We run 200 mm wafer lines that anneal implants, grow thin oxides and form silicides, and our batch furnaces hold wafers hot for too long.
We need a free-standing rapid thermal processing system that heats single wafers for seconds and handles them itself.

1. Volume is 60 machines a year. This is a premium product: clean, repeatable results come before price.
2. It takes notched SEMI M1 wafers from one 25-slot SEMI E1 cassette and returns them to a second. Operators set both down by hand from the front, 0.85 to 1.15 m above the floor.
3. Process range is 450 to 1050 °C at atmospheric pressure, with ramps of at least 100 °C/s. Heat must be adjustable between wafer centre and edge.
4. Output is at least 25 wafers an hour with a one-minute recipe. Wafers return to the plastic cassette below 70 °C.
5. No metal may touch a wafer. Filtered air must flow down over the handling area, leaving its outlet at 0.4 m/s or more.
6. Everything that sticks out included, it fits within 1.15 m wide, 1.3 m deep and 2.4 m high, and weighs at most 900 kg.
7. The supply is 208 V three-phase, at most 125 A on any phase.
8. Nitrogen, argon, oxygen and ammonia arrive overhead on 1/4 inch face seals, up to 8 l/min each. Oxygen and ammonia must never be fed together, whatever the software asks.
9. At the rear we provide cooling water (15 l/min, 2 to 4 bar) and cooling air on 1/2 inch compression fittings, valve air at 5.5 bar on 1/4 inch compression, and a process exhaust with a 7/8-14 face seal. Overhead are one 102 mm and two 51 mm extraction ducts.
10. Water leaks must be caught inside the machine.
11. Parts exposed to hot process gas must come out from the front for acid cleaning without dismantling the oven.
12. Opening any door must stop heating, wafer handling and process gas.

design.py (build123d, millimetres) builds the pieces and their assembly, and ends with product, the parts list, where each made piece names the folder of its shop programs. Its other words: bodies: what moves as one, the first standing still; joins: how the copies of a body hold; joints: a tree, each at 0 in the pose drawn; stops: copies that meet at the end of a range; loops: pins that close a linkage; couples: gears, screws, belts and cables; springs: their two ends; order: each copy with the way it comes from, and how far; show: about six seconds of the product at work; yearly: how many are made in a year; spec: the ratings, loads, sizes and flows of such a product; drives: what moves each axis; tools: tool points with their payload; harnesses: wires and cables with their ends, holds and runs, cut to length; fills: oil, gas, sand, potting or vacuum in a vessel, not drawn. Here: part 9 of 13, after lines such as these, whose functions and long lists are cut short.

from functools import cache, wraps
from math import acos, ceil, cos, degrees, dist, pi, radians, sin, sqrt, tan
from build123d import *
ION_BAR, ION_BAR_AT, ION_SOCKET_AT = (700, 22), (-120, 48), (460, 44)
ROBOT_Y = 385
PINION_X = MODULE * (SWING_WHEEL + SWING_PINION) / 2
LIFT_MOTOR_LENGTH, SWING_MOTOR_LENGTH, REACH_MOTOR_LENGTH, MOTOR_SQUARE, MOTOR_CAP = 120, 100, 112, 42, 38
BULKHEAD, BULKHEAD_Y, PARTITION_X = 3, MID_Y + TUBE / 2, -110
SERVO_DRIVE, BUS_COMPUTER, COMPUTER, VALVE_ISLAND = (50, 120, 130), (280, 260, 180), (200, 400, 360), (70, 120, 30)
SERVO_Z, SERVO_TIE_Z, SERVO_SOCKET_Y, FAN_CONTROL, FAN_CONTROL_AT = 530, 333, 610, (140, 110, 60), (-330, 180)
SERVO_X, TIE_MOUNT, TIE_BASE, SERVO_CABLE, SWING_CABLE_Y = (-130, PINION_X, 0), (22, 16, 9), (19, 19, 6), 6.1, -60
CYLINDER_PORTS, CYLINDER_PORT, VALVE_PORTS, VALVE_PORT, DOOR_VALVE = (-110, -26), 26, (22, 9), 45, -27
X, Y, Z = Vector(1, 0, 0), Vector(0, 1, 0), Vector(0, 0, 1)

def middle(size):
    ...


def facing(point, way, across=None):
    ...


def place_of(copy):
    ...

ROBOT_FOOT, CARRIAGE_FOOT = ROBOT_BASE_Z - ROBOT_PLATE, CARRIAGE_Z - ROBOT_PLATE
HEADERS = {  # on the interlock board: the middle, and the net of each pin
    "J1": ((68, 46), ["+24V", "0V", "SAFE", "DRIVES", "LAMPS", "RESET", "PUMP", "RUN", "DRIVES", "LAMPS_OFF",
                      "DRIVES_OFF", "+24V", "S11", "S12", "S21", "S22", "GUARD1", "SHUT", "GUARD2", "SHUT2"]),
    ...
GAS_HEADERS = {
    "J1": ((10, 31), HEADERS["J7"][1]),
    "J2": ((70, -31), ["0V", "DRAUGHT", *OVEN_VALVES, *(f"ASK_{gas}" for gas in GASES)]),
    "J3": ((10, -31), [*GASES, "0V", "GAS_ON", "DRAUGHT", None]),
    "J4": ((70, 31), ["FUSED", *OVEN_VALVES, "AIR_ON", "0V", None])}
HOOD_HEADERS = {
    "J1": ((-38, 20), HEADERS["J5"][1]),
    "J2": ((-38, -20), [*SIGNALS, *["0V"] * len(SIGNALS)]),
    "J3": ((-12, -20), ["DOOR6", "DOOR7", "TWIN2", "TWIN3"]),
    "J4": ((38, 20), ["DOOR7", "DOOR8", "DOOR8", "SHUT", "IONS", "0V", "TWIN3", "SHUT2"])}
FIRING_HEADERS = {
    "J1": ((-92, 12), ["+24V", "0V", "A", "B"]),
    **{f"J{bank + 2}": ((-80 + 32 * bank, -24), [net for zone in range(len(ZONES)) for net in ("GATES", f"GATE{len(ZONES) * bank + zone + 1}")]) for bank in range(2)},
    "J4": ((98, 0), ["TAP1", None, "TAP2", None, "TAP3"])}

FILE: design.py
def end(copy, by, at, out, **more):
    """An end at a point of that copy; the point and the way out are in the piece's own axes."""
    place = place_of(copy) * facing(at, out)
    return {"on": copy, "by": by, "at": list(place.position), "out": list(Plane(place).z_dir), "row": list(Plane(place).x_dir), **more}


def tied(copy, d, **more):
    place = place_of(copy) * Pos(0, 0, TIE_MOUNT[2] + d / 2)
    return {"tie": copy, "at": list(place.position), "along": list(Plane(place).y_dir), **more}


def cable(kind, d, first, last, cores):
    return {"kind": kind, "d": d, "from": first, "to": last, "cores": [[net, str(k + 1), str(k + 1), colour, amps] for k, (net, colour, amps) in enumerate(cores)]}


def servo_cable(axis, number, motor, amps, way, brake=False, **holds):
    """One cable carries the phases, the encoder's pair and the brake."""
    cores = [("U", "brown", amps), ("V", "black", amps), ("W", "grey", amps), ("data+", "white", 0.1), ("data-", "blue", 0.1), *[("brake+", "red", 0.3), ("brake-", "violet", 0.3)] * brake]
    kind, d = ("8x0.34", 7.3) if brake else ("6x0.25", SERVO_CABLE)
    socket = end(f"Servo drive-{number}", f"Micro-Fit 2x{3 + brake}", (0, -SERVO_DRIVE[1] / 2, BULKHEAD_Y - SERVO_SOCKET_Y), -Y, keyed="marker sleeve", after="@robot")
    return {"name": f"{axis} cable", "after": "@robot flange", "ends": {"motor": motor, "drive": socket}, "holds": {"tie": tied(f"Tie mount-{number}", d, after="@robot"), **holds},
            "runs": [["motor", *way, "tie", 134, "drive"]],
            "cables": [cable(f"{kind} screened robot cable, hybrid, its data pair twisted and screened apart", d, "motor", "drive", [("PE", "green-yellow", 0), *((f"{axis} {net}", colour, load) for net, colour, load in cores)])]}


def hanging_loop(x, y):
    """Through the robot's base, in a U that takes the lift's travel, and up the bulkhead."""
    rear = BULKHEAD_Y - 15
    return [[x, y, ROBOT_FOOT], [x, y + 15, 230], [x, middle((y, rear)), 145], [x, rear - 15, 230]]


ION_COUPLING = facing((295, 52, 1655), (cos(radians(35)), 0, -sin(radians(35))))
HARNESSES = [
    servo_cable("Lift", 1, end("Lift motor-1", "lead", (0, MOTOR_CAP / 2, 12 - LIFT_MOTOR_LENGTH), Y), 2.8, [300], brake=True),
    servo_cable("Swing", 2, end("Swing motor-1", "lead", (0, MOTOR_CAP / 2, 12 - SWING_MOTOR_LENGTH), Y), 1.5, [122, "carriage", 885, *hanging_loop(PINION_X, ROBOT_Y + SWING_CABLE_Y)], carriage=tied("Tie mount-4", SERVO_CABLE)),
    servo_cable("Reach", 3, end("Reach motor-1", "lead", (0, 0, -REACH_MOTOR_LENGTH), -Z), 1.5, [645, *hanging_loop(0, ROBOT_Y)]),
    *[{"name": f"Door {does} hose", "after": "@oven door",
       "ends": {"valve": end("Valve island-1", "fitting", (-VALVE_PORT, DOOR_VALVE, valve), -X), "cylinder": end("Cylinder barrel-1", "fitting", (port, 0, CYLINDER_PORT), Z)},
       "runs": [["valve", 101, "cylinder"]], "cables": [{"kind": "PU hose 4x2.5", "d": 4, "from": "valve", "to": "cylinder"}]}
      for does, valve, port in zip(("opening", "closing"), VALVE_PORTS, CYLINDER_PORTS)],
    *[{"name": name, "after": "@clean air unit", "ends": {"unit": unit_end, "coupling": {"by": "M8 3", "at": list(ION_COUPLING.position), "out": list(Plane(ION_COUPLING).z_dir * s), "mates": f"{other}.coupling"}},
       "runs": [["coupling", *way, "unit"]], "cables": [{"kind": "2x0.5 grey cable", "d": 4.5, "from": "coupling", "to": "unit", "cores": [["IONS", "1", "1", "brown", 0.3], ["0V", "3", pin, "blue", 0.3]]}]}
      for name, other, s, unit_end, pin, way in (("Ion bar tail", "Ion bar lead", -1, end("Ion bar-1", "lead", (ION_BAR[0] / 2, 0, -15), X), "2", [45]),
                                                 ("Ion bar lead", "Ion bar tail", 1, end("Ion bar socket-1", "M12 4", (0, 0, 12), Z), "3", [195, [400, 55, 1592]]))]]
STANDS_OUT = {"ferrule": 5, "ring": 11, "C13": 44, "RJ45": 22, "USB": 24, "D-sub": 34, "Mini-Fit": 11, "Micro-Fit": 8, "pluggable": 10, "JST": 3, "M8": 30, "M12": 40}  # where the free length starts
HEADER_HEIGHT, PE, TIE_PITCH, BASE_PITCH, TIE_HOSTS, TIE_SEATS = 10, "green-yellow", 148, 200, {}, {}
BOARDS = {"Interlock board-1": HEADERS, "Firing board-1": FIRING_HEADERS, "Gas board-1": GAS_HEADERS, "Hood board-1": HOOD_HEADERS}
